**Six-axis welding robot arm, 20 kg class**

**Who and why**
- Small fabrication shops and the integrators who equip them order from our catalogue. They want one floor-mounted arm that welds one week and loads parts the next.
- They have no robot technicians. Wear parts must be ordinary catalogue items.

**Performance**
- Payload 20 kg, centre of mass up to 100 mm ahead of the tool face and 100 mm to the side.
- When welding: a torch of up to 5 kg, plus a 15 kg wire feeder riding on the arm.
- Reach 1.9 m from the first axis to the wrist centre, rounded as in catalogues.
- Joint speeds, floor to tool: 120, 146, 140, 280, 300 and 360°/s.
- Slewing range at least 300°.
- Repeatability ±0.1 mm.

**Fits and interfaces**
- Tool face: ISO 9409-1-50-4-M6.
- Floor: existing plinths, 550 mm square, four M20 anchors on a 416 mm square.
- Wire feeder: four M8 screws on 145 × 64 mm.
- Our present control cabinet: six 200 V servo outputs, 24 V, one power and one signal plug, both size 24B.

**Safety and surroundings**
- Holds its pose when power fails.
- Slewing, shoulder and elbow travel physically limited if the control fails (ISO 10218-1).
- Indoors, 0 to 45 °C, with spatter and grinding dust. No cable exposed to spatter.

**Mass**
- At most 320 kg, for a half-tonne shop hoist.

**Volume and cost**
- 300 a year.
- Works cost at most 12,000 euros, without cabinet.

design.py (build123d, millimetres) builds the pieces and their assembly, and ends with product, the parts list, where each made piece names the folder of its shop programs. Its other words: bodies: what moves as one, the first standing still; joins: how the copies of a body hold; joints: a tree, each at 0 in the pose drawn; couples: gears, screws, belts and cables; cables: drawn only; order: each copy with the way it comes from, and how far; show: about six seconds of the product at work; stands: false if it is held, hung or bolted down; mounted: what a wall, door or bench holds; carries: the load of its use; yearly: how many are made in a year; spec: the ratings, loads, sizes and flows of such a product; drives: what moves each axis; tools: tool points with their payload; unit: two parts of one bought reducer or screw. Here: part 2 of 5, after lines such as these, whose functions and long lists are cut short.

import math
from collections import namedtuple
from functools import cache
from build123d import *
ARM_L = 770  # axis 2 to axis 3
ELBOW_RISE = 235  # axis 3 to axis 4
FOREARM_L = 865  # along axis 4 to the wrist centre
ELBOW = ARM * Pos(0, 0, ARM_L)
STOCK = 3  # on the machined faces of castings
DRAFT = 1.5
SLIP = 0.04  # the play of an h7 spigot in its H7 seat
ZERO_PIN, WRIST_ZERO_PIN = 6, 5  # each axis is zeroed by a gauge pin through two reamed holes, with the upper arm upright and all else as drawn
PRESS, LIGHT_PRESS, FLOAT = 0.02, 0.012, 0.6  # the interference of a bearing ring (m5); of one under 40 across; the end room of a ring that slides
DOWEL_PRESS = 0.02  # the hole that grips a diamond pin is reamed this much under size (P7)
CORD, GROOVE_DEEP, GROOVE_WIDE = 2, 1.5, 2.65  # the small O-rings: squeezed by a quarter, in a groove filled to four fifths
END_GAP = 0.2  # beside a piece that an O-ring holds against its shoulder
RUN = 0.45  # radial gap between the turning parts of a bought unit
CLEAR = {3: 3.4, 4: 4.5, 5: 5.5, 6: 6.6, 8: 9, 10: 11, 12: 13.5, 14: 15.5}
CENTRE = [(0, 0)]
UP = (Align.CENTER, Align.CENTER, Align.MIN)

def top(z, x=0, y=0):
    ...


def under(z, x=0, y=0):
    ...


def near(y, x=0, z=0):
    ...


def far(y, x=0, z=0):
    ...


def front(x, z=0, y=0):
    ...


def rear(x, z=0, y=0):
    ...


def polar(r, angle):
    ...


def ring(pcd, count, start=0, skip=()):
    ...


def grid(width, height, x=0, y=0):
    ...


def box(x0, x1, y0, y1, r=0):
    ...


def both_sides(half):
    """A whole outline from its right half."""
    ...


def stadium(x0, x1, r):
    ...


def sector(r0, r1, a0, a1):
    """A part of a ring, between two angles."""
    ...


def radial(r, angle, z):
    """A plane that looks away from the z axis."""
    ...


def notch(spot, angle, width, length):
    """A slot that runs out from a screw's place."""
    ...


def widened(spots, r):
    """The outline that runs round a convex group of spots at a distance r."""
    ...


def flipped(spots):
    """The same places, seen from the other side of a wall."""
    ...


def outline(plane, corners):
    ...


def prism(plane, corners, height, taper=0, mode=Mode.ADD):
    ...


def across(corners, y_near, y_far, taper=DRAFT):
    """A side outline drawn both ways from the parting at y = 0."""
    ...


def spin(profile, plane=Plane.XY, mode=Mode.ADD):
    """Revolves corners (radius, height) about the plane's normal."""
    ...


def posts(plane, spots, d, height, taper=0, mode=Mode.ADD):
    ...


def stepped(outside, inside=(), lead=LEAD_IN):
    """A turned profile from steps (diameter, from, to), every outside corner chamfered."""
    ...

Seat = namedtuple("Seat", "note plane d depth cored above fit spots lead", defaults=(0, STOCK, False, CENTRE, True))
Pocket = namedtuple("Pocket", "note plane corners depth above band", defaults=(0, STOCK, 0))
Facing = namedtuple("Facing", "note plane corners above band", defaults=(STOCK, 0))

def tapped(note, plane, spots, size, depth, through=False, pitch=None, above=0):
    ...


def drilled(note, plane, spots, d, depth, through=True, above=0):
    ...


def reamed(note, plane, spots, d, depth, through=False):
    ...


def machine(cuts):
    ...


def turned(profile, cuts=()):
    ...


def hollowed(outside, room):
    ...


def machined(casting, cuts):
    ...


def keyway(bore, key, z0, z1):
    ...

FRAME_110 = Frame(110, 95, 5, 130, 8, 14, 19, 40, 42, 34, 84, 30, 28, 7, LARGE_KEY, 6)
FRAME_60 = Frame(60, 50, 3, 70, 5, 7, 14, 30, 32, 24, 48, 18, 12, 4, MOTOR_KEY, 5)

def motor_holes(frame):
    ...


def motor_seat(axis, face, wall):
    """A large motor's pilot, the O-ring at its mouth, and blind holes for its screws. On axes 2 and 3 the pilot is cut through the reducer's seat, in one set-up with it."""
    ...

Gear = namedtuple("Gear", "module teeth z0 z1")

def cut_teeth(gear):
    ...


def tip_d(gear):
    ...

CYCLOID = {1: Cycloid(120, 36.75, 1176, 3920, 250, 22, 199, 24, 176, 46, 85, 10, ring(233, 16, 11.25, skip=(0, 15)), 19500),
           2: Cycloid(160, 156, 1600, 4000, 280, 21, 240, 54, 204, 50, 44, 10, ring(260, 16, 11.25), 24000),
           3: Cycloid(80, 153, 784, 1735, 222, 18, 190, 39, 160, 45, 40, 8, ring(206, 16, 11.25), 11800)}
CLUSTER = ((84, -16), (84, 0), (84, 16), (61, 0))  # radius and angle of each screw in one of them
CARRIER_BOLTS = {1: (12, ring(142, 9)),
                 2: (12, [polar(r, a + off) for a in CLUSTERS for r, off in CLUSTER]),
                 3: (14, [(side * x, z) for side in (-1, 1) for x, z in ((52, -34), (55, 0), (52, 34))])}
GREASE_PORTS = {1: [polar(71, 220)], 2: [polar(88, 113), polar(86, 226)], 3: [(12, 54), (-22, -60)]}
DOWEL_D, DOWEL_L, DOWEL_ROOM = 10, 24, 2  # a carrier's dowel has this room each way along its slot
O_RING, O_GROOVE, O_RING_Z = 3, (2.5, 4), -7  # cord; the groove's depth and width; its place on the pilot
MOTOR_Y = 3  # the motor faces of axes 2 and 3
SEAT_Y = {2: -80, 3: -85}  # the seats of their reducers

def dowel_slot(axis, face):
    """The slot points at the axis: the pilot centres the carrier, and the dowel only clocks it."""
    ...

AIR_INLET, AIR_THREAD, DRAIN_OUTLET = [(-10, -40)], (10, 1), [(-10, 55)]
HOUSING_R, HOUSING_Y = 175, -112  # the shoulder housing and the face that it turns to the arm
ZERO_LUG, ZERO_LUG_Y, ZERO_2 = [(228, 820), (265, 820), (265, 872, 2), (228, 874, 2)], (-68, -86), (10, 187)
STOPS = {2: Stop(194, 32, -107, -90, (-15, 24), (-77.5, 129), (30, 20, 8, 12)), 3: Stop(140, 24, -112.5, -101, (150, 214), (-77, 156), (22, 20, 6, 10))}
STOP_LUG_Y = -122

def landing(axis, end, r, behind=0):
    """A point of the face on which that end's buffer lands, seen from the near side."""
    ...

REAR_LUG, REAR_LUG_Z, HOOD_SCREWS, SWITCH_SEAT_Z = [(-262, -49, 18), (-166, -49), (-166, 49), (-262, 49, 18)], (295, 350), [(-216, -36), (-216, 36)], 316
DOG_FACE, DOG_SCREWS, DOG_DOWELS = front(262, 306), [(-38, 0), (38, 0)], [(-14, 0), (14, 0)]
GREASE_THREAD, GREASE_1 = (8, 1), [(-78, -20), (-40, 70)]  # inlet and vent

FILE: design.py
HOOD_H, HOOD_WALL, HOOD_SEAT = 68, 5, 20
HOOD = [(-263, -50, 18), (-177, -50, 3), (-177, 50, 3), (-263, 50, 18)]
HOOD_CUTS = [Facing("joint face", under(0), box(-268, -172, -55, 55)), drilled("screw holes", under(0), HOOD_SCREWS, CLEAR[5], HOOD_SEAT),
             Seat("counterbores", top(HOOD_H), 10, HOOD_H - HOOD_SEAT, above=0.5, spots=HOOD_SCREWS)]


@cache
def hood_outside():
    with BuildPart() as hood:
        prism(top(-STOCK), HOOD, HOOD_H + STOCK, 1)
        fillet(hood.edges().group_by(Axis.Z)[-1], 1.5)
    return hood.part


@cache
def hood_casting():
    with BuildPart() as hood:
        add(hood_outside())
        with BuildSketch(top(-STOCK)):
            add(outline(top(0), [(x + math.copysign(HOOD_WALL, -220 - x), y - math.copysign(HOOD_WALL, y), max(r - HOOD_WALL, 5)) for x, y, r in HOOD]))
        extrude(amount=HOOD_H + STOCK - HOOD_WALL, taper=DRAFT, mode=Mode.SUBTRACT)
        fillet(hood.faces().filter_by(Axis.Z).sort_by(Axis.Z)[-2].edges(), 3)
        for x, y in HOOD_SCREWS:
            prism(under(HOOD_H - 2), flipped(box(x - 9, x + 9, *sorted((y - math.copysign(9, y), y + math.copysign(12, y))), 4)), HOOD_H - 2 + STOCK, 0.5)
    return hood.part


def make_switch_hood():
    return machined(hood_casting(), HOOD_CUTS)


# The stop dog stands on the front of the rim; its x is measured from its seat and its z from its screws.
DOG_FOOT, DOG_NECK, DOG_W, DOG_EYE, BUFFER = (13, 100, 28), (24, 52), 26, (46, -28), (36, 20, 8, 10)  # a buffer: across, high, its stud's thread and length
DOG_SEAT_X, DOG_SEAT_Y = 11, 11  # of the screws and of the buffers
DOG_CUTS = [Facing("seat", rear(0), box(-55, 55, -19, 19)), drilled("screw holes", rear(0), DOG_SCREWS, CLEAR[12], DOG_FOOT[0]), reamed("dowels", rear(0), DOG_DOWELS, DOWEL_D, DOWEL_L / 2 + 2),
            Seat("screw seats", front(DOG_SEAT_X), 20, 0, spots=DOG_SCREWS),
            Seat("near buffer seat", near(-DOG_SEAT_Y, *DOG_EYE), BUFFER[0] + 4, 0), Seat("far buffer seat", far(DOG_SEAT_Y, *DOG_EYE), BUFFER[0] + 4, 0),
            tapped("buffer studs", near(-DOG_SEAT_Y, *DOG_EYE), CENTRE, BUFFER[2], 2 * DOG_SEAT_Y, True)]


@cache
def dog_casting():
    t, width, height = DOG_FOOT
    (x, z), r = DOG_EYE, BUFFER[0] / 2
    with BuildPart() as dog:
        across(box(-STOCK, t, -height / 2, height / 2, 2), -width / 2, width / 2, 1)
        across(box(4, DOG_NECK[0], -height / 2 + 0.5, height / 2 - 2, 3), -DOG_NECK[1] / 2, DOG_NECK[1] / 2)
        across([(16, -12), (x - r, -12, 3), (x - r, z - r, r), (x + r, z - r, r), (x + r, 2, 5), (16, 11)], -DOG_W / 2, DOG_W / 2)
    return dog.part


def make_stop_dog():
    return machined(dog_casting(), DOG_CUTS)


@cache
def make_buffer(size):
    d, h, thread, stud = size
    return turned([(0, -stud), (thread / 2 - 0.5, -stud), (thread / 2, 0.5 - stud), (thread / 2, 0), (d / 2, 0), (d / 2, h, 2), (d / 8, h), (d / 8, h / 3), (0, h / 3)])


SWITCH_L, SWITCH_LEAD = 38, (16, 20)  # its threaded length; where its cable leaves


def make_travel_switch():
    with BuildPart() as switch:
        spin(stepped([(12, -SWITCH_L, 0), (14, 0, 26)]))
        hexagon(17, 0, 4)
        posts(front(0, SWITCH_LEAD[1]), CENTRE, 10, SWITCH_LEAD[0])  # its angled plug
    return switch.part


# ---------------------------------------------------------------- upper arm: z runs from axis 2 to axis 3
def round_end(r, lean, z, way):
    """The right-hand corner of an end that closes on a circle about (0, z), between sides that lean in."""
    return r * (1 + math.sin(math.radians(lean))) / math.cos(math.radians(lean)), z + way * r, r


def side_at(r, lean, run):
    return r / math.cos(math.radians(lean)) - run * math.tan(math.radians(lean))


ARM_DISC_Y, ARM_INNER_Y, ARM_PARTING_Y, ARM_FACE_Y, ARM_WALL, ARM_EDGE = -115, -125, -135, -238, 11, 11
HUB_Y, HUB_FLOOR_Y, HUB_SCREW_Y = -130, -158, -152  # both hubs: carrier face, floor of the window, seat of the screws
ARM_DISC_R, ARM_HUB_R = {2: 156, 3: 116}, {2: 116, 3: 100}
ARM_OUTLINE = both_sides([round_end(130, 12, 0, -1), (side_at(130, 12, 160), 160, 400), (side_at(96, 1, 210), ARM_L - 210, 1000), round_end(96, 1, ARM_L, 1)])
ARM_CROWN = [(-100, -150), (-182, -150), (ARM_FACE_Y, 130, 500), (ARM_FACE_Y, 670, 400), (-186, 890), (-100, 890)]  # y, z
ARM_ROOM = both_sides([(100, 70, 10), (86, 165, 200), (81, 560), (82, 730, 10)])
ARM_ROOM_CROWN = [(ARM_INNER_Y - ARM_WALL, 50), (-211, 50), (ARM_FACE_Y + ARM_WALL, 131, 200), (ARM_FACE_Y + ARM_WALL, 668, 200), (-208, 750), (ARM_INNER_Y - ARM_WALL, 750)]
SHOULDER_WINDOW = both_sides([round_end(107, 25, 0, -1), (side_at(107, 25, 155), 155, 26)])
ELBOW_WINDOW = both_sides([(side_at(79, 15, 130), ARM_L - 130, 24), round_end(79, 15, ARM_L, 1)])
SCOOP, SCOOP_DEPTH, SCOOP_Z = both_sides([(36, 203, 24), (53, 255, 80), (47, 630, 10)]), 15, (190, 600)  # it runs out toward the elbow
ARM_PADS, ARM_PAD_D = [(-68, 194), (68, 194), (-60, 620), (60, 620)], 36
NIPPLE_PAD = (32, 2)  # square, round the shoulder's grease inlet: side, height
ZERO_3 = (100, -81)  # from axis 3: the pin goes through a boss of the arm into the lug of the elbow housing
MARK_BOSS = (ZERO_3[0], ARM_L + ZERO_3[1])
WASHER_PLATE_T, WASHER_PLATE_HOLES = 4, [polar(*place) for place in CLUSTER]  # steel under each cluster of the shoulder's screws spreads their preload over the aluminium
WASHER_PLATE, ELBOW_WASHER = widened(WASHER_PLATE_HOLES, 11), (15, 28, 2.5)


def hub_plane(axis, y, plane=near):
    return plane(y, 0, ARM_L * (axis - 2))


def buffer_seat(axis, end):
    stop = STOPS[axis]
    (x, z), (u, v) = polar(stop.r, 90 - stop.ends[end]), polar(2 * end - 1, -stop.ends[end])
    return Plane((x, stop.y, ARM_L * (axis - 2) + z), (0, 1, 0), (u, 0, v))


def stop_rib(stop, draft):
    """As cast, with stock on its ends."""
    half, more = stop.width / 2 + draft, math.degrees((STOCK - 1 + draft) / stop.r)
    return sector(stop.r - half, stop.r + half, 90 - stop.ends[1] - more, 90 - stop.ends[0] + more)


def rib_end(axis, end):
    """The face under a buffer is milled square."""
    stop, seat = STOPS[axis], buffer_seat(axis, end)
    corners = [seat.from_local_coords((0, across_rib, ahead)) for ahead, across_rib, _ in box(0, 24, -stop.width / 2 - 8, stop.width / 2 + 8)]
    return Pocket("seat of a buffer", far(stop.top), [(p.X, -p.Z, 8) for p in corners], stop.top - ARM_INNER_Y - 0.5, 0.5)


def hub_cuts(axis):
    size, spots = CARRIER_BOLTS[axis]
    groups = [spots[k:k + 4] for k in (0, 4, 8)] if axis == 2 else [spots[:3], spots[3:]]
    return [Seat(f"carrier seat of axis {axis}", hub_plane(axis, ARM_DISC_Y, far), CYCLOID[axis].carrier, ARM_DISC_Y - HUB_Y, above=0, fit=True),
            drilled(f"carrier screws of axis {axis}", hub_plane(axis, HUB_Y, far), flipped(spots), CLEAR[size], HUB_Y - HUB_SCREW_Y + 1),
            dowel_slot(axis, hub_plane(axis, HUB_Y, far)),
            *[Pocket(f"screw seats of axis {axis}", hub_plane(axis, HUB_FLOOR_Y), widened(group, 12 if axis == 2 else ELBOW_WASHER[1] / 2 + 1), HUB_SCREW_Y - HUB_FLOOR_Y, NIPPLE_PAD[1] + 0.5) for group in groups],
            Seat(f"seats of the grease ports of axis {axis}", hub_plane(axis, HUB_FLOOR_Y), 24, 1, above=NIPPLE_PAD[1] + 0.5, spots=GREASE_PORTS[axis]),
            tapped(f"grease ports of axis {axis}", hub_plane(axis, HUB_FLOOR_Y + 1), GREASE_PORTS[axis], GREASE_THREAD[0], HUB_Y - HUB_FLOOR_Y - 1, True, GREASE_THREAD[1])]


HOLDER, HOLDER_EYE, HOLDER_SCREWS = (72, 16, 64), 35, [(-29, 0), (29, 0)]  # the conduit's holders inside the arm
HOLDERS = [(16, 230), (0, ARM_L - 200)]
HOLDER_SPOTS = [(x + u, z) for x, z in HOLDERS for u, _ in HOLDER_SCREWS]
ARM_DRAINS = [(side * 24, z) for z in (132, ARM_L - 104) for side in (-1, 1)]  # in the floors of the windows; they also hold it on the mill
ARM_HOLES = [drilled("drain holes", far(ARM_DISC_Y), flipped(ARM_DRAINS), CLEAR[6], ARM_DISC_Y - HUB_FLOOR_Y),
             *(tapped("buffer studs", buffer_seat(axis, end), CENTRE, stop.buffer[2], stop.buffer[3] + 3, above=STOCK) for axis, stop in STOPS.items() for end in (0, 1))]
ARM_CUTS = [*hub_cuts(2), *hub_cuts(3), *(rib_end(axis, end) for axis in STOPS for end in (0, 1)), drilled("holder screws", far(ARM_INNER_Y), flipped(HOLDER_SPOTS), CLEAR[5], ARM_WALL),
            reamed("zero pin of axis 2", far(STOPS[2].top), flipped([ZERO_2]), ZERO_PIN, 12), reamed("zero pin of axis 3", far(ARM_INNER_Y), flipped([MARK_BOSS]), ZERO_PIN, 24, True)]


def scoop(lift):
    floor = Plane((0, ARM_FACE_Y + SCOOP_DEPTH * SCOOP_Z[1] / (SCOOP_Z[1] - SCOOP_Z[0]) + lift, 0), (1, 0, 0), (0, SCOOP_Z[0] - SCOOP_Z[1], -SCOOP_DEPTH))
    with BuildPart() as dish:
        loft([outline(floor, SCOOP), offset(outline(floor.offset(24 + lift), SCOOP), 24 + 1.4 * lift, mode=Mode.PRIVATE)], ruled=True)
    return dish.part


@cache
def arm_outside():
    with BuildPart() as beam:
        prism(near(ARM_PARTING_Y), ARM_OUTLINE, ARM_PARTING_Y - ARM_FACE_Y + 5, DRAFT)
        prism(front(-200), ARM_CROWN, 400, mode=Mode.INTERSECT)
        crown = beam.faces().filter_by(lambda f: f.normal_at().Y < -0.8)
        fillet([e for e in crown.edges() if sum(e in f.edges() for f in crown) == 1], ARM_EDGE)
        prism(far(ARM_PARTING_Y), flipped(ARM_OUTLINE), ARM_INNER_Y - ARM_PARTING_Y, 30)
    with BuildPart() as arm:
        add(beam.part)
        add(scoop(0), mode=Mode.SUBTRACT)
        posts(near(ARM_FACE_Y + 9), ARM_PADS, ARM_PAD_D, 11.5, 5)
        for axis, r in ARM_DISC_R.items():
            seat, floor, rise = CYCLOID[axis].carrier / 2 - STOCK, ARM_DISC_Y - HUB_Y - STOCK, ARM_DISC_Y - ARM_PARTING_Y
            spin([(0, floor), (seat - 0.4, floor), (seat, 0), (r - 0.6, 0, 1), (r, rise), (r - 9, rise + 11, 3), (0, rise + 11)], hub_plane(axis, ARM_DISC_Y))
        posts(near(ARM_PARTING_Y), [MARK_BOSS], 24, 14, 5)
        posts(far(ARM_PARTING_Y), flipped([MARK_BOSS]), 24, ARM_INNER_Y - ARM_PARTING_Y, 5)
        for axis, stop in STOPS.items():
            loft([outline(hub_plane(axis, ARM_INNER_Y - 2), stop_rib(stop, 1)), outline(hub_plane(axis, stop.top), stop_rib(stop, 0))], ruled=True)
    return arm.part


@cache
def arm_room():
    with BuildPart() as room:
        prism(near(ARM_INNER_Y), ARM_ROOM, 120)
        prism(front(-200), ARM_ROOM_CROWN, 400, mode=Mode.INTERSECT)
        add(scoop(ARM_WALL), mode=Mode.SUBTRACT)
        for axis, r in ARM_HUB_R.items():
            posts(hub_plane(axis, ARM_INNER_Y), CENTRE, 2 * r, ARM_INNER_Y - HUB_FLOOR_Y, mode=Mode.SUBTRACT)
        for window in (SHOULDER_WINDOW, ELBOW_WINDOW):
            prism(near(HUB_FLOOR_Y), window, 100)
        side, height = NIPPLE_PAD
        prism(near(HUB_FLOOR_Y, *GREASE_PORTS[2][0]), box(-side / 2, side / 2, -side / 2, side / 2, 6), height, 10, Mode.SUBTRACT)
    return room.part


def make_upper_arm():
    return machined(hollowed(arm_outside(), arm_room()), ARM_HOLES + ARM_CUTS)


def make_washer_plate():
    with BuildPart() as plate:
        prism(top(0), WASHER_PLATE, WASHER_PLATE_T)
        posts(top(0), WASHER_PLATE_HOLES, CLEAR[12], WASHER_PLATE_T, mode=Mode.SUBTRACT)
    return plate.part


# ---------------------------------------------------------------- axis 4: z runs along it, from above axis 3; x points to the motor
AXIS_4 = ELBOW * Plane((0, 0, ELBOW_RISE), (0, 1, -1), (1, 0, 0)).location
BARREL_REAR, BARREL_FRONT, BARREL_R, NOSE_R, BARREL_BORE = -125, 238, 99, 104, 180
CASE_REAR, CASE_FRONT, SEAT_4, OUTPUT_4 = 152, 264, 235, 265
CASE_SINK, CASE_WALL = 8, 14.5
WHEEL_4, PINION_4 = Gear(1.5, 48, 172, 186), Gear(1.5, 24, 19, 35)
MOTOR_4_R = (WHEEL_4.teeth + PINION_4.teeth) * WHEEL_4.module / 2
WAVE_4_OD, WAVE_4_BODY, WAVE_4_FLANGE, WAVE_4_OUT, WAVE_4_BORE, WAVE_4_SHAFT = 170, 140, 12, 126, 46, 59
WAVE_4_BOLTS, WHEEL_4_BOLTS, CASE_BOLTS = ring(158, 12, 15), ring(52.5, 6, 30), ring(193, 12)
NECK_BOLTS, NECK_DOWEL = ring(112, 16, skip=(0, 4, 8, 12)), [(0, 56)]
AXIS_4_DOWEL, NECK_DOWEL_GRIP = (6, 16), 11  # the neck's dowel is pressed this deep into the forearm
SLEEVE_4_D, SLEEVE_4_BORE, SLEEVE_4_COLLAR, SEAL_4 = 35, 30, (60, 3), (35, 52, 7)
COLLAR_FLOOR, COLLAR_SEAL = OUTPUT_4 - 6, 55  # an O-ring under the collar seals it, and holds it against the forearm
COLLAR_PIN, COLLAR_PIN_SPOT = (3, 8), [(0, -26.5)]  # by this the forearm turns the sleeve in its lip seal
CASE_TURN, CASE_PIN_R, CASE_DOWEL_ANGLE = 45, 97, 105  # the motor hangs this far under the level; the radius of the case's dowel and of the zero pin
PORT_4_R, PORT_4_Z, PORT_4_ANGLES = 87.5, 180, (90, 0)  # grease goes in over the wheel and out under the pinion, through capped holes in the far side of the barrel
PORTS_4 = [radial(PORT_4_R, angle, PORT_4_Z) for angle in PORT_4_ANGLES]

CASE_PROFILE = stepped([(BARREL_BORE - 2, CASE_REAR, BARREL_FRONT - 20), (BARREL_BORE - SLIP, BARREL_FRONT - 20, BARREL_FRONT), (2 * NOSE_R, BARREL_FRONT, CASE_FRONT)],
                       [(SEAL_4[1], CASE_REAR, CASE_REAR + SEAL_4[2]), (40, CASE_REAR + SEAL_4[2], CASE_REAR + CASE_WALL), (80, CASE_REAR + CASE_WALL, SEAT_4 - 41), (WAVE_4_BODY, SEAT_4 - 41, SEAT_4), (WAVE_4_OD + 2, SEAT_4, CASE_FRONT)])
CASE_CUTS = [drilled("barrel screws", top(CASE_FRONT), CASE_BOLTS, CLEAR[5], CASE_FRONT - BARREL_FRONT), Seat("their counterbores", top(CASE_FRONT), 10, CASE_SINK, above=0, spots=CASE_BOLTS),
             tapped("reducer screws", top(SEAT_4), WAVE_4_BOLTS, 6, 16),
             reamed("dowel", top(CASE_FRONT), [polar(CASE_PIN_R, CASE_DOWEL_ANGLE)], 6, CASE_FRONT - BARREL_FRONT, True), reamed("zero pin", top(CASE_FRONT), [polar(CASE_PIN_R, CASE_TURN)], ZERO_PIN, 10),
             Seat("pilot of the motor and room of the pinion", under(CASE_REAR, MOTOR_4_R), FRAME_60.pilot, 43, above=0, fit=True), tapped("motor screws", under(CASE_REAR, MOTOR_4_R), motor_holes(FRAME_60), 5, 10.5),
             *(Seat("seat of a grease port", plane, 16, 0, above=2) for plane in PORTS_4),
             tapped("grease inlet", PORTS_4[0], CENTRE, GREASE_THREAD[0], 10, pitch=GREASE_THREAD[1]), drilled("grease way", PORTS_4[0], CENTRE, 6, 48.5),
             tapped("grease outlet", PORTS_4[1], CENTRE, GREASE_THREAD[0], 9.5, True, GREASE_THREAD[1])]
CASE_HOLES = [tapped("cable clip hole", radial(NOSE_R, 180 + CASE_TURN, (BARREL_FRONT + CASE_FRONT) / 2), CENTRE, 5, 8)]
PINION_4_PROFILE = stepped([(28, FRAME_60.shoulder, PINION_4.z0), (tip_d(PINION_4), PINION_4.z0, PINION_4.z1)], [(FRAME_60.shaft, FRAME_60.shoulder, PINION_4.z1)], 0.4)
WHEEL_4_PROFILE = stepped([(tip_d(WHEEL_4), WHEEL_4.z0, WHEEL_4.z1), (WAVE_4_BORE - SLIP, WHEEL_4.z1, WHEEL_4.z1 + 4)], [(38, WHEEL_4.z0, WHEEL_4.z1 + 4)], 0.4)
WHEEL_4_CUTS = [drilled("screw holes", under(WHEEL_4.z0), WHEEL_4_BOLTS, CLEAR[4], WHEEL_4.z1 - WHEEL_4.z0)]
SLEEVE_4_PROFILE = stepped([(SLEEVE_4_D, CASE_REAR - 5, COLLAR_FLOOR + END_GAP), (SLEEVE_4_COLLAR[0] - 2 * GROOVE_WIDE, COLLAR_FLOOR + END_GAP, COLLAR_FLOOR + GROOVE_DEEP),
                            (SLEEVE_4_COLLAR[0] - SLIP, COLLAR_FLOOR + GROOVE_DEEP, OUTPUT_4 + SLEEVE_4_COLLAR[1])], [(SLEEVE_4_BORE, CASE_REAR - 5, OUTPUT_4 + SLEEVE_4_COLLAR[1])], 0.8)
SLEEVE_4_CUTS = [reamed("pin", top(OUTPUT_4 + SLEEVE_4_COLLAR[1]), COLLAR_PIN_SPOT, COLLAR_PIN[0], COLLAR_PIN[1] / 2)]
OUTPUT_4_HOLES, INPUT_4_HOLES = tapped("forearm screws", top(OUTPUT_4), NECK_BOLTS, 6, 16), tapped("gear screws", under(WHEEL_4.z1), WHEEL_4_BOLTS, 4, 9)


def make_gear_case():
    return turned(CASE_PROFILE, CASE_CUTS + CASE_HOLES)


def make_axis_4_pinion():
    with BuildPart() as pinion:
        spin(PINION_4_PROFILE)
        keyway(FRAME_60.shaft, FRAME_60.key, 0, PINION_4.z1)
        cut_teeth(PINION_4)
    return pinion.part


def make_axis_4_gear():
    with BuildPart() as wheel:
        spin(WHEEL_4_PROFILE)
        machine(WHEEL_4_CUTS)
        cut_teeth(WHEEL_4)
    return wheel.part


def make_axis_4_sleeve():
    return turned(SLEEVE_4_PROFILE, SLEEVE_4_CUTS)

def make_wave_4_housing():
    groove = (SEAT_4 + O_RING_Z - O_GROOVE[1] / 2, SEAT_4 + O_RING_Z + O_GROOVE[1] / 2)
    return turned(stepped([(WAVE_4_BODY - SLIP, SEAT_4 - 38, groove[0]), (WAVE_4_BODY - 2 * O_GROOVE[0], *groove), (WAVE_4_BODY - SLIP, groove[1], SEAT_4),
                           (WAVE_4_OD, SEAT_4, SEAT_4 + WAVE_4_FLANGE), (WAVE_4_BODY, SEAT_4 + WAVE_4_FLANGE, OUTPUT_4 - 2)],
                          [(WAVE_4_SHAFT + 2 * RUN, SEAT_4 - 38, SEAT_4 + 5 - RUN), (WAVE_4_OUT + 2 * RUN, SEAT_4 + 5 - RUN, OUTPUT_4 - 2)]),
                  [drilled("flange", top(SEAT_4 + WAVE_4_FLANGE), WAVE_4_BOLTS, CLEAR[6], WAVE_4_FLANGE)])


def make_wave_4_output():
    floor = COLLAR_FLOOR
    return turned(stepped([(WAVE_4_OUT, SEAT_4 + 5, OUTPUT_4)], [(WAVE_4_SHAFT + 2 * RUN, SEAT_4 + 5, floor - 4), (40, floor - 4, floor), (SLEEVE_4_COLLAR[0], floor, OUTPUT_4)]),
                  [OUTPUT_4_HOLES, reamed("dowel", top(OUTPUT_4), NECK_DOWEL, 6, 8)])


def make_wave_4_input():
    end = COLLAR_FLOOR - 4 - RUN
    return turned(stepped([(WAVE_4_SHAFT, WHEEL_4.z1, end)], [(WAVE_4_BORE, WHEEL_4.z1, end)], 0.4), [INPUT_4_HOLES])


# ---------------------------------------------------------------- elbow housing: the origin is on axis 3, x runs along the forearm
DRUM_3_R, BARREL_WALL = 125, 7.5
BARREL = [(0, BARREL_REAR - STOCK), (BARREL_R, BARREL_REAR - STOCK), (BARREL_R, 60), (NOSE_R, 215), (NOSE_R, BARREL_FRONT + STOCK), (0, BARREL_FRONT + STOCK)]
DRUM_3 = [(0, -MOTOR_Y - STOCK), (80, -MOTOR_Y - STOCK), (82, -1), (DRUM_3_R - 2, -1), (DRUM_3_R + 1, 0), (DRUM_3_R - 1, -HOUSING_Y, 2), (0, -HOUSING_Y)]
DRUM_3_ROOM = [(0, -15), (44.5, -15), (44.5, 15), (114, 15, 8), (114, 56, 4), (92, 62), (92, 88), (109, 88), (109, 125), (0, 125)]
ELBOW_NECK, NECK_SIDE_Y = [(-107, 40), (94, 40), (94, ELBOW_RISE), (-112, ELBOW_RISE), (-112, 160, 6), (-92, 119, 6), (-109, 103, 4)], -98.5
NECK_FACET = [(0, 100), (0, 166), (-25, 206), (-40, 206), (-40, 100)]  # it cuts deeper toward the front
MARK_LUG, MARK_LUG_Y = [(40, -60), (72, -108, 3), (113, -104, 4), (113, -30)], -98
ELBOW_LUG = [landing(3, 0, 105), (*landing(3, 0, 152), 2), (*landing(3, 0, 150, 7), 3), (*polar(128, 38), 20), (*polar(130, 52), 20),
             (*landing(3, 1, 152, 9), 4), (*landing(3, 1, 152), 2), landing(3, 1, 110), polar(95, 48)]  # a buffer lands on each of its ends
GUSSET, GUSSET_EDGE, GUSSET_HOLE = [(60, 40), (118, 22), (224, 135), (224, 165), (60, 165)], [(112, 20), (122, 22, 2), (229, 134, 2), (222, 146)], (129, 93)
ENTRY_PAD, ENTRY_Y, ENTRY_WINDOW = box(56, 228, 151, 305, 12), -106, box(84, 152, 186, 280, 16)
ENTRY_SCREWS = [(211, 166), (211, 291), (116, 164)]
TOP_PADS_X, TOP_PAD_Y, TOP_PAD_Z = (43, 188), 32, 344  # for a wire feeder of 15 kg at most
SIDE_PAD = (19, 230)
GLANDS, GLAND_Y, GLAND_THREAD = [(12, 245), (48, 245)], 104, (16, 1.5)  # for the cables of motor 3
CONE_BOLTS = ring(174, 4)
MOTOR_3_FACE, SEAT_3 = far(MOTOR_Y), near(SEAT_Y[3])
GREASE_3, ELBOW_EARTHS = [(-67, 0)], [(190, 182), (196, 250)]
PORT_CAP_D, PORT_CAP_SEATS = 20, [Plane(Vector(PORT_4_Z, 0, ELBOW_RISE) + Vector(0, *polar(103.4, a - CASE_TURN)), (1, 0, 0), (0, *polar(1, a - CASE_TURN))) for a in PORT_4_ANGLES]
HANGER_Z, HANGER_SINK, HANGER_SCREWS = ELBOW_RISE + 82, 7, [(0, -12), (0, 12)]  # the plug between the looms of arm and wrist hangs under the rear pad

ELBOW_CUTS = [
    Seat("seat of reducer 3", near(HOUSING_Y), CYCLOID[3].od + 2, SEAT_Y[3] - HOUSING_Y, cored=2 * DRUM_3_ROOM[5][0], above=0.5),
    Seat("pilot of reducer 3", SEAT_3, CYCLOID[3].pilot, 26, cored=2 * DRUM_3_ROOM[5][0], above=0, fit=True),
    tapped("case screws of reducer 3", SEAT_3, CYCLOID[3].bolts, 8, 17),
    Pocket("seat of the entry block", near(ENTRY_Y), box(50, 236, 145, 311, 10)),
    tapped("entry block screws", near(ENTRY_Y), ENTRY_SCREWS, 6, 14),
    tapped("earth screws", near(ENTRY_Y), ELBOW_EARTHS, 6, 11),
    reamed("zero pin", near(MARK_LUG_Y), [ZERO_3], ZERO_PIN, 12),
    Seat("sling eye", near(-12, *GUSSET_HOLE), 36, 18, above=0.5),
    tapped("side pad", near(-BARREL_R - 4), [SIDE_PAD], 6, 7),
    Seat("face of motor 3", MOTOR_3_FACE, 170, 0, cored=FRAME_110.pilot - 2 * STOCK),
    *motor_seat(3, MOTOR_3_FACE, 18),
    tapped("grease outlet of axis 3", MOTOR_3_FACE, GREASE_3, GREASE_THREAD[0], 18, True, GREASE_THREAD[1]),
    Seat("gland seats", far(GLAND_Y), 28, 0, spots=flipped(GLANDS)),
    tapped("glands", far(GLAND_Y), flipped(GLANDS), GLAND_THREAD[0], 16, True, GLAND_THREAD[1]),
    Seat("front face", front(BARREL_FRONT, ELBOW_RISE), 2 * NOSE_R + 8, 0, cored=BARREL_BORE - 2 * STOCK),
    Seat("seat of the gear case", front(BARREL_FRONT, ELBOW_RISE), BARREL_BORE, 34, cored=BARREL_BORE - 2 * STOCK, above=0, fit=True),
    tapped("gear case screws", front(BARREL_FRONT, ELBOW_RISE), ring(193, 12, -CASE_TURN), 5, 15),
    reamed("gear case dowel", front(BARREL_FRONT, ELBOW_RISE), [polar(CASE_PIN_R, CASE_DOWEL_ANGLE - CASE_TURN)], AXIS_4_DOWEL[0] - DOWEL_PRESS, AXIS_4_DOWEL[1] / 2),
    Seat("seat of the cone", rear(BARREL_REAR, ELBOW_RISE), 2 * BARREL_R + 8, 0, cored=150),
    tapped("cone screws", rear(BARREL_REAR, ELBOW_RISE), CONE_BOLTS, 5, 13),
    *[Pocket("feeder pads", top(TOP_PAD_Z, x), box(-16, 16, -52, 52, 10)) for x in TOP_PADS_X],
    tapped("feeder screws", top(TOP_PAD_Z), [(x, side * TOP_PAD_Y) for x in TOP_PADS_X for side in (-1, 1)], 8, 12),
    Seat("heads of the junction's screws", top(TOP_PAD_Z, TOP_PADS_X[0]), 10, HANGER_SINK, above=0, spots=HANGER_SCREWS),
    drilled("junction screws", top(TOP_PAD_Z - HANGER_SINK, TOP_PADS_X[0]), HANGER_SCREWS, CLEAR[5], TOP_PAD_Z - HANGER_SINK - HANGER_Z),
]
ELBOW_HOLES = [drilled("way to a grease port", plane, CENTRE, PORT_CAP_D, 11) for plane in PORT_CAP_SEATS]


@cache
def elbow_outside():
    with BuildPart() as neck:
        across(ELBOW_NECK, NECK_SIDE_Y, 0.5, 1)
        prism(Plane((-85, NECK_SIDE_Y, 0), (-0.1, 1, 0), (1, 0.1, 0)).offset(-40), NECK_FACET, 260, mode=Mode.SUBTRACT)
    with BuildPart() as elbow:
        spin(BARREL, front(0, ELBOW_RISE))
        add(neck.part)
        prism(far(0), flipped(box(-104, 90, 104, 200, 6)), 30, 10)
        spin(DRUM_3, near(0))
        prism(near(0), MARK_LUG, -MARK_LUG_Y, 1)
        prism(far(STOP_LUG_Y), flipped(ELBOW_LUG), -STOP_LUG_Y, -1)
        posts(near(HOUSING_Y), CENTRE, 2 * ARM_DISC_R[3] + 6, 20, -5, Mode.SUBTRACT)
        across(GUSSET, -12, 5)
        across(GUSSET_EDGE, -45, 20, 1)
        prism(near(0), ENTRY_PAD, STOCK - ENTRY_Y, 1)
        prism(near(-90, *SIDE_PAD), box(-10, 10, -10, 10, 2), BARREL_R + 4 - 90, 5)
        prism(far(85), flipped(box(-6, 66, 227, 263, 16)), GLAND_Y + STOCK - 85, 5)
        for x in TOP_PADS_X:
            prism(top(315, x), [(-12, -44, 11), (12, -44, 11), (13.5, 0), (12, 44, 11), (-12, 44, 11), (-13.5, 0)], TOP_PAD_Z + STOCK - 315)
    return elbow.part


@cache
def elbow_room():
    r, land = BARREL_R - BARREL_WALL, BARREL_BORE / 2 - STOCK
    with BuildPart() as room:
        spin([(0, BARREL_REAR - 10), (r, BARREL_REAR - 10), (r, 60), (r + 3, 196), (land, 210), (land, BARREL_FRONT + 10), (0, BARREL_FRONT + 10)], front(0, ELBOW_RISE))
        for spot in CONE_BOLTS:
            prism(Plane((BARREL_REAR - 10, 0, ELBOW_RISE), (0, *spot), (1, 0, 0)), box(79, 110, -8, 8, 7), 30, mode=Mode.SUBTRACT)
        prism(near(-12), box(-84, 82, 132, 200, 12), 60)  # the neck is hollow
        prism(near(-50), ENTRY_WINDOW, 70)
        prism(top(HANGER_Z, TOP_PADS_X[0]), box(-12, 12, -22, 22, 6), 15, mode=Mode.SUBTRACT)
        spin(DRUM_3_ROOM, near(0))
    return room.part


def make_elbow_housing():
    return machined(hollowed(elbow_outside(), elbow_room()), ELBOW_CUTS + ELBOW_HOLES)


CONE_L, CONE_END_R, CONE_WALL, CONE_SEAT = 93, 55, 5, 10
CONE = [(0, -STOCK), (BARREL_R, -STOCK), (BARREL_R - 0.2, 3), (CONE_END_R, CONE_L, 6), (0, CONE_L)]
CONE_CUTS = [Facing("joint face", under(0), box(-BARREL_R - 4, BARREL_R + 4, -BARREL_R - 4, BARREL_R + 4)), drilled("screw holes", under(0), CONE_BOLTS, CLEAR[5], CONE_SEAT + 1),
             *[Pocket("screw notches", top(CONE_SEAT), notch(spot, 90 * k, 11, 22), 0, 32) for k, spot in enumerate(CONE_BOLTS)]]


@cache
def cone_casting():
    with BuildPart() as room:
        spin([(0, -STOCK), (BARREL_R - CONE_WALL - 1, -STOCK), (BARREL_R - CONE_WALL - 1.3, 4), (CONE_END_R - 3, CONE_L - CONE_WALL, 5), (0, CONE_L - CONE_WALL)])
        posts(top(-STOCK), CONE_BOLTS, 18, 70, -DRAFT, Mode.SUBTRACT)
    return hollowed(turned(CONE), room.part)


def make_rear_cone():
    return machined(cone_casting(), CONE_CUTS)


# The entry block lies on its pad; z is measured from there.
ENTRY_H, ENTRY_WALL, ENTRY_SEAT = 59, 8, 38
ENTRY_FOOT, ENTRY_TOP = box(58, 226, 153, 303, 12), box(95, 217, 155, 301, 12)
INLET, INLET_BORE, INLET_HOLES = top(ENTRY_H, 160, 207), 38, grid(56, 50)
SIGNAL_PAD, AIR_OUTLET = (139, 264), [(185, 264)]
ENTRY_CUTS = [Facing("joint face", under(0), flipped(box(52, 232, 147, 309))), drilled("screw holes", under(0), flipped(ENTRY_SCREWS), CLEAR[6], ENTRY_SEAT + 1),
              *[Pocket("screw notches", top(ENTRY_SEAT), notch(spot, angle, 15, 26), 0, ENTRY_H - ENTRY_SEAT + 0.5) for spot, angle in zip(ENTRY_SCREWS, (-45, 45, -90))],
              Seat("cable inlet", INLET, INLET_BORE, ENTRY_WALL + 1, above=0.5), tapped("conduit flange screws", INLET, INLET_HOLES, 4, ENTRY_WALL, True),
              Seat("blank for a signal socket", top(ENTRY_H, *SIGNAL_PAD), 36, 2, above=0.5), drilled("marks for its screws", top(ENTRY_H), grid(34, 34, *SIGNAL_PAD), 2.5, 2, False),
              Seat("seat of the air plug", top(ENTRY_H), 19, 3, above=0.5, spots=AIR_OUTLET), tapped("air outlet", top(ENTRY_H - 3), AIR_OUTLET, AIR_THREAD[0], 17, True, AIR_THREAD[1]),
              Seat("seat of the air fitting", under(ENTRY_H - 20), 22, 0, spots=flipped(AIR_OUTLET))]


@cache
def entry_outside():
    with BuildPart() as block:
        loft([outline(top(-STOCK), ENTRY_FOOT), outline(top(ENTRY_H), ENTRY_TOP)], ruled=True)
        fillet(block.edges().group_by(Axis.Z)[-1], 5)
    return block.part


@cache
def entry_casting():
    with BuildPart() as room:
        loft([outline(top(-STOCK), box(66, 218, 161, 295, 8)), outline(top(ENTRY_H - ENTRY_WALL), box(100, 210, 163, 293, 8))], ruled=True)
        fillet(room.edges().group_by(Axis.Z)[-1], 3)
        posts(top(-STOCK), ENTRY_SCREWS, 22, ENTRY_H + STOCK, -DRAFT, Mode.SUBTRACT)
        posts(top(ENTRY_H - 20 - STOCK), AIR_OUTLET, 20, 20, -5, Mode.SUBTRACT)
    return hollowed(entry_outside(), room.part)


def make_entry_block():
    return machined(entry_casting(), ENTRY_CUTS)


# ---------------------------------------------------------------- conduit fittings
CONDUIT_D, CONDUIT_FLANGE_T, CONDUIT_COLLAR, CONDUIT_BEND, CONDUIT_ANGLE, CONDUIT_BORE = 46, 4, 8, 50, 45, 33
CONDUIT_THREAD = tapped("elbow", top(CONDUIT_COLLAR), CENTRE, 40, CONDUIT_COLLAR, True, 1.5)
HOLDER_INSERTS = tapped("inserts", under(0), HOLDER_SCREWS, 5, 12)


def make_conduit_flange(holes):
    with BuildPart() as flange:
        prism(top(0), widened(holes, 6), CONDUIT_FLANGE_T)
        posts(top(0), CENTRE, CONDUIT_D + 1, CONDUIT_COLLAR)
        machine([CONDUIT_THREAD, drilled("screws", top(CONDUIT_FLANGE_T), holes, CLEAR[4], CONDUIT_FLANGE_T)])
    return flange.part


def make_conduit_elbow():
    with BuildPart() as elbow:
        with BuildSketch():
            Circle(CONDUIT_D / 2)
            Circle(CONDUIT_BORE / 2, mode=Mode.SUBTRACT)
        revolve(axis=Axis((CONDUIT_BEND, 0, 0), (0, 1, 0)), revolution_arc=CONDUIT_ANGLE)
        spin(stepped([(CONDUIT_THREAD.d, -CONDUIT_COLLAR, 0)], [(CONDUIT_BORE, -CONDUIT_COLLAR, 0)], 0))
    return elbow.part


def make_conduit_holder():
    width, thick, height = HOLDER
    with BuildPart() as holder:
        prism(near(thick / 2), [(-width / 2, 0), (width / 2, 0), (width / 2, height, 28), (-width / 2, height, 28)], thick)
        machine([drilled("eye", near(-thick / 2, 0, HOLDER_EYE), CENTRE, CONDUIT_D + 3, thick), HOLDER_INSERTS])
    return holder.part


# ---------------------------------------------------------------- forearm: x runs along axis 4, from above axis 3
FLANGE_T, NECK_R, NECK_BORE_R, RIB_R, RIB_T = 12, 46, 37, 66, 16
BODY_X, BODY_R, BODY_Y, BODY_WALL = 452, 72, 85, 8  # the centre of its rear end, half its height and half its width
FORK_X, FORK_Y = 750, 57
LEDGE_R, LEDGE_Y, LEDGE_T, PRONG_SEAT_Y, PRONG_BORE = 59, 71, 10, {5: 64, 6: 67}, 90
MOTOR_FACE_Y, RAIL = {5: BODY_Y, 6: LEDGE_Y}, box(446, 568, 33, 70, 6)  # motor 5 lies on two rails, in line with the long reducer's pulley
NECK_SEAT, NECK_BOSS_D, NECK_WASHER = FLANGE_T + 1, 13, (6.4, 12, 1.6)  # each screw has a low boss, which a mill can face from the side
WRIST_CLAMP, WRIST_CLAMP_X, WRIST_CLAMP_SCREWS = (14, 38), 408, [(0, -12), (0, 12)]  # the wrist loom twists between this and its plug in the barrel
ZERO_5 = polar(65.5, 19)  # under the far cover
MOTOR_WINDOW, FOREARM_EARTH = box(448, 716, -33, 33, 8), near(-LEDGE_Y, 424, 22)
COVER_SCREWS = [(x, side * 65.5) for x in (572, 747) for side in (-1, 1)] + [(FOREARM_L + 65.5, 0)]
PRONG_BOLTS = {5: ring(102, 12, 15), 6: ring(102, 6, 15)}
BELT_PITCH, BELT_W, PULLEY_TEETH, BELT_TEETH = 5, 9, 32, {5: 178, 6: 120}  # HTD 5M
BELT_SPAN = {axis: (teeth - PULLEY_TEETH) * BELT_PITCH / 2 for axis, teeth in BELT_TEETH.items()}
SIDE = {5: far, 6: near}  # the side on which each belt runs
MOTOR_PLATE, MOTOR_PLATE_T, PLATE_SCREWS, SLOT_L = box(-42, 42, -52, 52, 4), 8, grid(56, 82), 6
JACK_X, JACK_BAR, JACK_SCREWS = 56, (12, 98, 10), [(0, -42), (0, 42)]


def side_plane(axis, y, x=0):
    return SIDE[axis](y if axis == 5 else -y, x)


def motor_ledge(axis):
    return side_plane(axis, MOTOR_FACE_Y[axis], FOREARM_L - BELT_SPAN[axis])


def side_cuts(axis):
    seat, prong = side_plane(axis, PRONG_SEAT_Y[axis], FOREARM_L), PRONG_SEAT_Y[axis] - FORK_Y
    return [Facing("joint face of the cover", side_plane(axis, BODY_Y), box(BODY_X - BODY_R - 2, FOREARM_L + BODY_R + 4, -BODY_R - 4, BODY_R + 4)),
            Seat("seat in the prong", side_plane(axis, MOTOR_FACE_Y[axis], FOREARM_L), 2 * LEDGE_R - 1, MOTOR_FACE_Y[axis] - PRONG_SEAT_Y[axis], cored=PRONG_BORE - 2 * STOCK, above=0),
            Seat("bore of the prong", seat, PRONG_BORE, prong + 1, cored=PRONG_BORE - 2 * STOCK, above=0, fit=True),
            tapped("screws in the prong", seat, PRONG_BOLTS[axis], 4, prong, True),
            tapped("motor plate and jack bar", motor_ledge(axis), PLATE_SCREWS + [(JACK_X + x, y) for x, y in JACK_SCREWS], 5, LEDGE_T if axis == 6 else 13, axis == 6),
            tapped("cover screws", side_plane(axis, BODY_Y), COVER_SCREWS, 4, 11)]


FOREARM_CUTS = [Facing("flange", rear(OUTPUT_4), box(-NOSE_R - 4, NOSE_R + 4, -NOSE_R - 4, NOSE_R + 4)),
                Seat("pilot", rear(OUTPUT_4), SLEEVE_4_COLLAR[0], SLEEVE_4_COLLAR[1], cored=46, above=0, fit=True),
                drilled("neck screws", rear(OUTPUT_4), NECK_BOLTS, CLEAR[6], NECK_SEAT), reamed("dowel", rear(OUTPUT_4), flipped(NECK_DOWEL), AXIS_4_DOWEL[0] - DOWEL_PRESS, NECK_DOWEL_GRIP),
                drilled("pin of the sleeve", rear(OUTPUT_4 + SLEEVE_4_COLLAR[1]), flipped(COLLAR_PIN_SPOT), CLEAR[COLLAR_PIN[0]], COLLAR_PIN[1] / 2 + 1, False),
                reamed("zero pin of axis 4", rear(OUTPUT_4), [(CASE_PIN_R, 0)], ZERO_PIN, FLANGE_T, True),
                *side_cuts(5), reamed("zero pin of axis 5", far(BODY_Y, FOREARM_L), [ZERO_5], WRIST_ZERO_PIN, BODY_Y - FORK_Y, True),
                Pocket("ledge", near(-BODY_Y), stadium(BODY_X, FOREARM_L, LEDGE_R), BODY_Y - LEDGE_Y, 0), *side_cuts(6),
                tapped("earth screw", FOREARM_EARTH, CENTRE, 6, LEDGE_T, True), drilled("clamp screws", near(-LEDGE_Y, WRIST_CLAMP_X), WRIST_CLAMP_SCREWS, CLEAR[5], LEDGE_T)]
NECK_FACES = [Seat("bosses of the neck screws", front(OUTPUT_4 + NECK_SEAT), NECK_BOSS_D + 0.2, 0, above=2, spots=NECK_BOLTS)]


@cache
def forearm_outside():
    fin = [(RIB_T / 2 + 1, RIB_T / 2 + 1), (RIB_T / 2 - 1, RIB_R, 3), (1 - RIB_T / 2, RIB_R, 3)]
    with BuildPart() as forearm:
        across(stadium(BODY_X, FOREARM_L, BODY_R + 1.5), -BODY_Y - STOCK, BODY_Y + STOCK, 1)
        spin([(0, OUTPUT_4 - STOCK), (NOSE_R, OUTPUT_4 - STOCK), (NOSE_R, OUTPUT_4 + FLANGE_T, 2), (NECK_R, OUTPUT_4 + FLANGE_T, 3), (NECK_R, BODY_X - 20), (0, BODY_X - 20)], front(0))
        prism(front(OUTPUT_4 + 2), [(x * c - y * s, x * s + y * c, *r) for c, s in ((1, 0), (0, 1), (-1, 0), (0, -1)) for x, y, *r in fin], BODY_X - OUTPUT_4 - 12)
        posts(front(OUTPUT_4), NECK_BOLTS, NECK_BOSS_D, NECK_SEAT + NECK_FACES[0].above)
        prism(top(-100), box(FORK_X, FOREARM_L + 100, -FORK_Y, FORK_Y, 14), 200, mode=Mode.SUBTRACT)
    return forearm.part


@cache
def forearm_room():
    r = BODY_R + 1 - BODY_WALL
    with BuildPart() as room:
        prism(near(LEDGE_Y - LEDGE_T), [(BODY_X - r, -r, r), (FORK_X - BODY_WALL, -r, 8), (FORK_X - BODY_WALL, r, 8), (BODY_X - r, r, r)], 2 * (LEDGE_Y - LEDGE_T))
        spin([(0, OUTPUT_4 - 10), (23, OUTPUT_4 - 10), (23, OUTPUT_4 + FLANGE_T), (NECK_BORE_R, OUTPUT_4 + FLANGE_T + 10, 8), (NECK_BORE_R, BODY_X), (0, BODY_X)], front(0))
        prism(near(BODY_Y), MOTOR_WINDOW, 2 * BODY_Y)
        posts(near(BODY_Y, FOREARM_L), CENTRE, PRONG_BORE - 2 * STOCK, 2 * BODY_Y)
        for axis in SIDE:
            prism(side_plane(axis, LEDGE_Y + STOCK * (axis == 6)), stadium(BODY_X, FOREARM_L, LEDGE_R - 2), 20)
            prism(side_plane(axis, PRONG_SEAT_Y[axis] + 2), stadium(FORK_X + 40, FOREARM_L, LEDGE_R - 2.5), 20)  # it thins the prong
        for rail in (RAIL, flipped(RAIL)):
            prism(far(LEDGE_Y - 2), rail, 30, mode=Mode.SUBTRACT)
    return room.part


def make_forearm():
    return machined(hollowed(forearm_outside(), forearm_room()), FOREARM_CUTS + NECK_FACES)


COVER_H, COVER_TOP_R, COVER_WALL, COVER_SEAT = 42, 60, 4, 12
COVER_CUTS = [Facing("joint face", under(0), box(BODY_X - BODY_R - 4, FOREARM_L + BODY_R + 4, -BODY_R - 4, BODY_R + 4)), drilled("screw holes", under(0), COVER_SCREWS, CLEAR[4], COVER_SEAT + 1),
              *[Pocket("screw notches", top(COVER_SEAT), notch((x, y), math.copysign(90, y) if y else 0, 9, 14), 0, COVER_H - COVER_SEAT) for x, y in COVER_SCREWS]]


@cache
def cover_outside():
    with BuildPart() as cover:
        prism(top(-STOCK), stadium(BODY_X, FOREARM_L, BODY_R + 0.2), COVER_SEAT + STOCK, DRAFT)
        extrude(cover.faces().sort_by(Axis.Z)[-1], amount=COVER_H - COVER_SEAT, taper=math.degrees(math.atan((BODY_R - COVER_TOP_R) / (COVER_H - COVER_SEAT))))
        fillet(cover.edges().group_by(Axis.Z)[-1], 7)
    return cover.part


@cache
def cover_casting():
    with BuildPart() as cover:
        add(cover_outside())
        prism(top(-STOCK), stadium(BODY_X, FOREARM_L, LEDGE_R + 2), COVER_H - COVER_WALL + STOCK, 11, Mode.SUBTRACT)
        fillet(cover.faces().filter_by(Axis.Z).sort_by(Axis.Z)[-2].edges(), 4)
    return cover.part


def make_forearm_cover():
    return machined(cover_casting(), COVER_CUTS)


MOTOR_PLATE_CUTS = [Seat("motor pilot", top(MOTOR_PLATE_T), FRAME_60.pilot, MOTOR_PLATE_T + 0.5, cored=FRAME_60.pilot - 2, above=0, fit=True), tapped("motor screws", top(MOTOR_PLATE_T), motor_holes(FRAME_60), 5, MOTOR_PLATE_T, True)]
JACK_BAR_CUTS = [drilled("screw holes", top(JACK_BAR[2]), JACK_SCREWS, CLEAR[5], JACK_BAR[2]), tapped("jack screw", front(JACK_BAR[0] / 2, JACK_BAR[2] / 2), CENTRE, 4, JACK_BAR[0], True)]


def plate_slot(x, y):
    return box(x - (SLOT_L + 6) / 2, x + (SLOT_L + 6) / 2, y - 3, y + 3, 3)


def make_motor_plate():
    with BuildPart() as plate:
        prism(top(0), MOTOR_PLATE, MOTOR_PLATE_T)
        for spot in PLATE_SCREWS:
            prism(top(0), plate_slot(*spot), MOTOR_PLATE_T, mode=Mode.SUBTRACT)
        machine(MOTOR_PLATE_CUTS)
    return plate.part


def make_jack_bar():
    with BuildPart() as bar:
        Box(*JACK_BAR, align=UP)
        machine(JACK_BAR_CUTS)
    return bar.part


# The pulleys on the motors have an inner flange only. Their end washer is the outer one, and without it a slackened belt slides off.
PULLEY_W, PULLEY_FLANGE, PULLEY_HUB_D = 11, 1.5, 26
PULLEY_R = PULLEY_TEETH * BELT_PITCH / (2 * math.pi)
BELT_BACK, BELT_LAND, BELT_TOOTH = 1.17, 0.57, [(1.6, 0), (0.7, 1.9)]  # from the pitch line; half a tooth
BELT_Z = 25.5  # from the motor's face
BELT_Y = {axis: y + BELT_Z for axis, y in MOTOR_FACE_Y.items()}


def pulley_rim(middle, closed):
    r, z0, z1 = PULLEY_R - BELT_LAND - 0.03, middle - PULLEY_W / 2, middle + PULLEY_W / 2
    spin(stepped([(2 * r + 6, z0 - PULLEY_FLANGE, z0), (2 * r, z0, z1), (2 * r + 6, z1, z1 + PULLEY_FLANGE)][:3 if closed else 2], lead=0.3))
    with BuildSketch(top(z0), mode=Mode.PRIVATE) as gaps:
        with PolarLocations(r, PULLEY_TEETH, 180 / PULLEY_TEETH):
            Polygon((0.5, -2), (0.5, 2), (-2.1, 0.8), (-2.1, -0.8), align=None)
    extrude(gaps.sketch, amount=PULLEY_W, dir=(0, 0, 1), mode=Mode.SUBTRACT)


@cache
def make_keyed_pulley(bore, key, shoulder, middle, closed):
    with BuildPart() as pulley:
        pulley_rim(middle, closed)
        posts(top(shoulder), CENTRE, PULLEY_HUB_D, middle - shoulder)
        posts(top(shoulder), CENTRE, bore, middle + PULLEY_W - shoulder, mode=Mode.SUBTRACT)
        keyway(bore, key, shoulder, middle + PULLEY_W)
    return pulley.part


def make_input_pulley():
    """It is centred on the input end of reducer 5, and screwed to it."""
    with BuildPart() as pulley:
        pulley_rim(BELT_Y[5], True)
        outer = top(BELT_Y[5] + PULLEY_W / 2 + PULLEY_FLANGE)
        machine([Seat("pilot", under(INPUT_5_Y), INPUT_5_D, 0, above=4), drilled("bore", outer, CENTRE, 24, PULLEY_W + 3), drilled("screw holes", outer, INPUT_5_BOLTS, CLEAR[3], PULLEY_W + 3),
                 Seat("counterbores", top(INPUT_5_Y + INPUT_5_GRIP), 6, 0, above=PULLEY_W, spots=INPUT_5_BOLTS)])
    return pulley.part


def make_belt(axis):
    span, wrap = BELT_SPAN[axis], math.pi * PULLEY_R

    def at(s, h):  # s along the pitch line from the top of the first pulley, h outside it
        side, s = (1, s) if s < span + wrap else (-1, s - span - wrap)
        turn = max(s - span, 0) / PULLEY_R
        x, y = min(s, span) - span / 2 + (PULLEY_R + h) * math.sin(turn), (PULLEY_R + h) * math.cos(turn)
        return span / 2 + side * x, side * y

    tooth = [(-u, depth) for u, depth in BELT_TOOTH] + BELT_TOOTH[::-1]
    with BuildPart() as belt:
        prism(top(-BELT_W / 2), stadium(0, span, PULLEY_R + BELT_BACK), BELT_W)
        with BuildSketch(top(-BELT_W / 2)):
            Polygon([at((k + 0.5) * BELT_PITCH + u, -BELT_LAND - depth) for k in range(BELT_TEETH[axis]) for u, depth in tooth][::-1], align=None)
        extrude(amount=BELT_W, mode=Mode.SUBTRACT)
    return belt.part


# ---------------------------------------------------------------- wrist: the origin is its centre
WRIST_R, WRIST_Y, WRIST_NOSE, WRIST_NOSE_R = 56, 55, 142, (54, 50)
# Reducer 5 is the hollow catalogue unit of size 25, 55.5 long, whose input runs in bearings of its own.
WAVE_5_FLANGE, WAVE_5_DEPTH, WAVE_5_RISE, WAVE_5_L, WAVE_5_BORE, WAVE_5_SHAFT = (115, 9), 27.5, 21, 55.5, 29, 35
WAVE_5_Y = PRONG_SEAT_Y[5] + WAVE_5_FLANGE[1]
OUTPUT_5_Y, OUTPUT_5_D, OUTPUT_5_BOLTS, OUTPUT_5_DOWEL, WRIST_WEB = WAVE_5_Y - WAVE_5_RISE, 76, ring(57, 12, 15), [(57 / 2, 0)], 10
INPUT_5_Y, INPUT_5_D, INPUT_5_BOLTS, INPUT_5_GRIP = OUTPUT_5_Y - 1 + WAVE_5_L, 42, ring(35.5, 6), 6
CAP_Y, CAP_FLANGE, SMALL_DOWEL = PRONG_SEAT_Y[6], (114, 9), (4, 10)
WRIST_DOWEL_GRIP = 6  # the dowels of reducers 5 and 6 are pressed this deep into the wrist housing and the tool flange
TRUNNION_Y, TRUNNION_PILOT, TRUNNION_FLANGE, TRUNNION_BOLTS = 49, 66, (86, 7), ring(76, 6, 30)
WAVE_6_BODY, WAVE_6_DEPTH, WAVE_6_FLANGE, WAVE_6_BOLTS, WAVE_6_OUT, OUTPUT_6_X = 72, 36, (96, 7), ring(84, 8, 22.5), 62, 150
MITRE_MODULE, MITRE_TEETH, MITRE_FACE, MITRE_BACK, MITRE_BORE, MITRE_HUB = 1.5, 24, 8, 32, 10, 24
SHIM = (10, 16, 0.5)  # DIN 988; its thickness is chosen at assembly, to set the mesh
MITRE_TOE = (1 - MITRE_FACE * math.sqrt(2) / (MITRE_MODULE * MITRE_TEETH)) * (MITRE_MODULE * (MITRE_TEETH / 2 + 1.25 * math.sqrt(0.5)) + 1.5)  # the face at its small end
SHAFT_BEARING, SHAFT_BEARINGS_Z, SHAFT_END, SHAFT_GROOVE = (12, 28, 8), (35, 64), 102, (11.5, 1.1)
SHAFT_OUTER_Z = SHAFT_BEARINGS_Z[1] + SHAFT_BEARING[2]
END_SHIM, CIRCLIP_T = (12, 16, 0.5), 1  # the shim behind each circlip is chosen at assembly, to take up the shaft's end play
CIRCLIP_Z = SHAFT_OUTER_Z + END_SHIM[2]
SHAFT_GROOVE_Z = (CIRCLIP_Z + CIRCLIP_T - SHAFT_GROOVE[1], CIRCLIP_Z + CIRCLIP_T)
SHAFT_RELIEF_Z = (SHAFT_BEARINGS_Z[0], SHAFT_BEARINGS_Z[0] + SHAFT_GROOVE[1])  # the ground journal runs out in a like groove at the collar
SHAFT_START, SHAFT_SHOULDER, SHAFT_SEAL, SHAFT_SEAL_Z = 15, 81, (12, 24, 7), 62
SUPPORT_BEARING = (50, 65, 7)
CARRIER_X, NOSE_SEAL = (82, WRIST_NOSE - WAVE_6_DEPTH), 67  # an O-ring against reducer 6 holds the carrier on its shoulder
BORE_SEAL, BORE_SEAL_X = WAVE_6_BODY - 2 * GROOVE_DEEP, 92  # a second one, round the carrier, keeps the grease from the nose's bore
CARRIER_GROOVE_X = (BORE_SEAL_X - GROOVE_WIDE / 2, BORE_SEAL_X + GROOVE_WIDE / 2)
OUTPUT_6_BACK, OUTPUT_6_FLOOR = CARRIER_X[1] + 24, OUTPUT_6_X - 3
INPUT_6_WEB = (SHAFT_END + 1, SHAFT_END + 5)  # the end screw of reducer 6's input is driven through the unit's output, which a plug then closes
TOOL_D, TOOL_RECESS, TOOL_PCD, TOOL_SPIGOT, TOOL_BOLTS, TOOL_SEAT = 63, (31.5, 6), 50, (40, 2.5), ring(50, 8, 22.5), 4.5  # ISO 9409-1-50-4-M6
CLIP_HOLES_X, TOOL_DOWEL, ZERO_6_X = 100, [(0, -TOOL_PCD / 2)], 124  # a gauge with two pins zeroes axis 6, from the nose to the flange's rim
WRIST_PORTS = [top(WRIST_R + 1), under(-WRIST_R - 1)]  # the sealed gear room is filled with semi-fluid grease from above, and drained from below

WRIST_CUTS = [
    *[Facing("side", side_plane(axis, WRIST_Y), box(-WRIST_R - 2, WRIST_R + 2, -WRIST_R - 2, WRIST_R + 2), above=4) for axis in SIDE],
    Seat("seat of reducer 5's output", far(WRIST_Y), OUTPUT_5_D, WRIST_Y - OUTPUT_5_Y, above=0, fit=True),
    drilled("output screws", far(OUTPUT_5_Y), OUTPUT_5_BOLTS, CLEAR[4], WRIST_WEB + 1),
    Seat("room for the hollow shaft", far(OUTPUT_5_Y), WAVE_5_SHAFT + 3, 2, above=0),
    reamed("dowel", far(OUTPUT_5_Y), OUTPUT_5_DOWEL, SMALL_DOWEL[0] - DOWEL_PRESS, WRIST_DOWEL_GRIP),
    *(cut for axis, plane in ((5, far(47, ZERO_5[0], -ZERO_5[1])), (6, far(49.5, ZERO_6_X)))
      for cut in (Seat(f"seat of the zero pin of axis {axis}", plane, 10, 0, above=5), reamed(f"zero pin of axis {axis}", plane, CENTRE, WRIST_ZERO_PIN, 4))),
    Seat("seat of the trunnion", near(-TRUNNION_Y), TRUNNION_FLANGE[0] + 2, 0, cored=TRUNNION_PILOT - 2 * STOCK, above=WRIST_Y - TRUNNION_Y),
    Seat("pilot of the trunnion", near(-TRUNNION_Y), TRUNNION_PILOT, 16, cored=TRUNNION_PILOT - 2 * STOCK, above=0, fit=True),
    Seat("seat of the output screws", near(OUTPUT_5_Y - WRIST_WEB), TRUNNION_PILOT - 1, 0),
    tapped("trunnion screws", near(-TRUNNION_Y), TRUNNION_BOLTS, 4, 11),
    Facing("end of the nose", front(WRIST_NOSE), box(-55, 55, -55, 55)),
    Seat("bore of reducer 6", front(WRIST_NOSE), WAVE_6_BODY, WRIST_NOSE - CARRIER_X[0], cored=60, above=0, fit=True),
    tapped("screws of reducer 6", front(WRIST_NOSE), WAVE_6_BOLTS, 4, 12),
    *(cut for plane in WRIST_PORTS for cut in (Seat("seat of a grease port", plane, 16, 0, above=2.5), tapped("grease port", plane, CENTRE, GREASE_THREAD[0], 12, True, GREASE_THREAD[1]))),
]
WRIST_HOLES = [tapped("cable clip holes", Plane(Vector(CLIP_HOLES_X, *polar(51, a)), (1, 0, 0), (0, *polar(1, a))), CENTRE, 5, 8, above=1) for a in (133, 227)]

BEARING_SEATS = [(SHAFT_BEARING[1] - LIGHT_PRESS, SHAFT_BEARINGS_Z[0], SHAFT_BEARINGS_Z[0] + SHAFT_BEARING[2]), (SHAFT_SEAL[1], SHAFT_BEARINGS_Z[0] + SHAFT_BEARING[2], SHAFT_BEARINGS_Z[1]), (SHAFT_BEARING[1] - LIGHT_PRESS, SHAFT_BEARINGS_Z[1], SHAFT_OUTER_Z)]
TRUNNION_PROFILE = stepped([(40, SHAFT_BEARINGS_Z[0], TRUNNION_Y - 10), (TRUNNION_PILOT - SLIP, TRUNNION_Y - 10, TRUNNION_Y), (TRUNNION_FLANGE[0], TRUNNION_Y, TRUNNION_Y + TRUNNION_FLANGE[1]),
                            (54, TRUNNION_Y + TRUNNION_FLANGE[1], SHAFT_OUTER_Z - SUPPORT_BEARING[2]), (SUPPORT_BEARING[0] + PRESS, SHAFT_OUTER_Z - SUPPORT_BEARING[2], SHAFT_OUTER_Z)], BEARING_SEATS, 0.4)
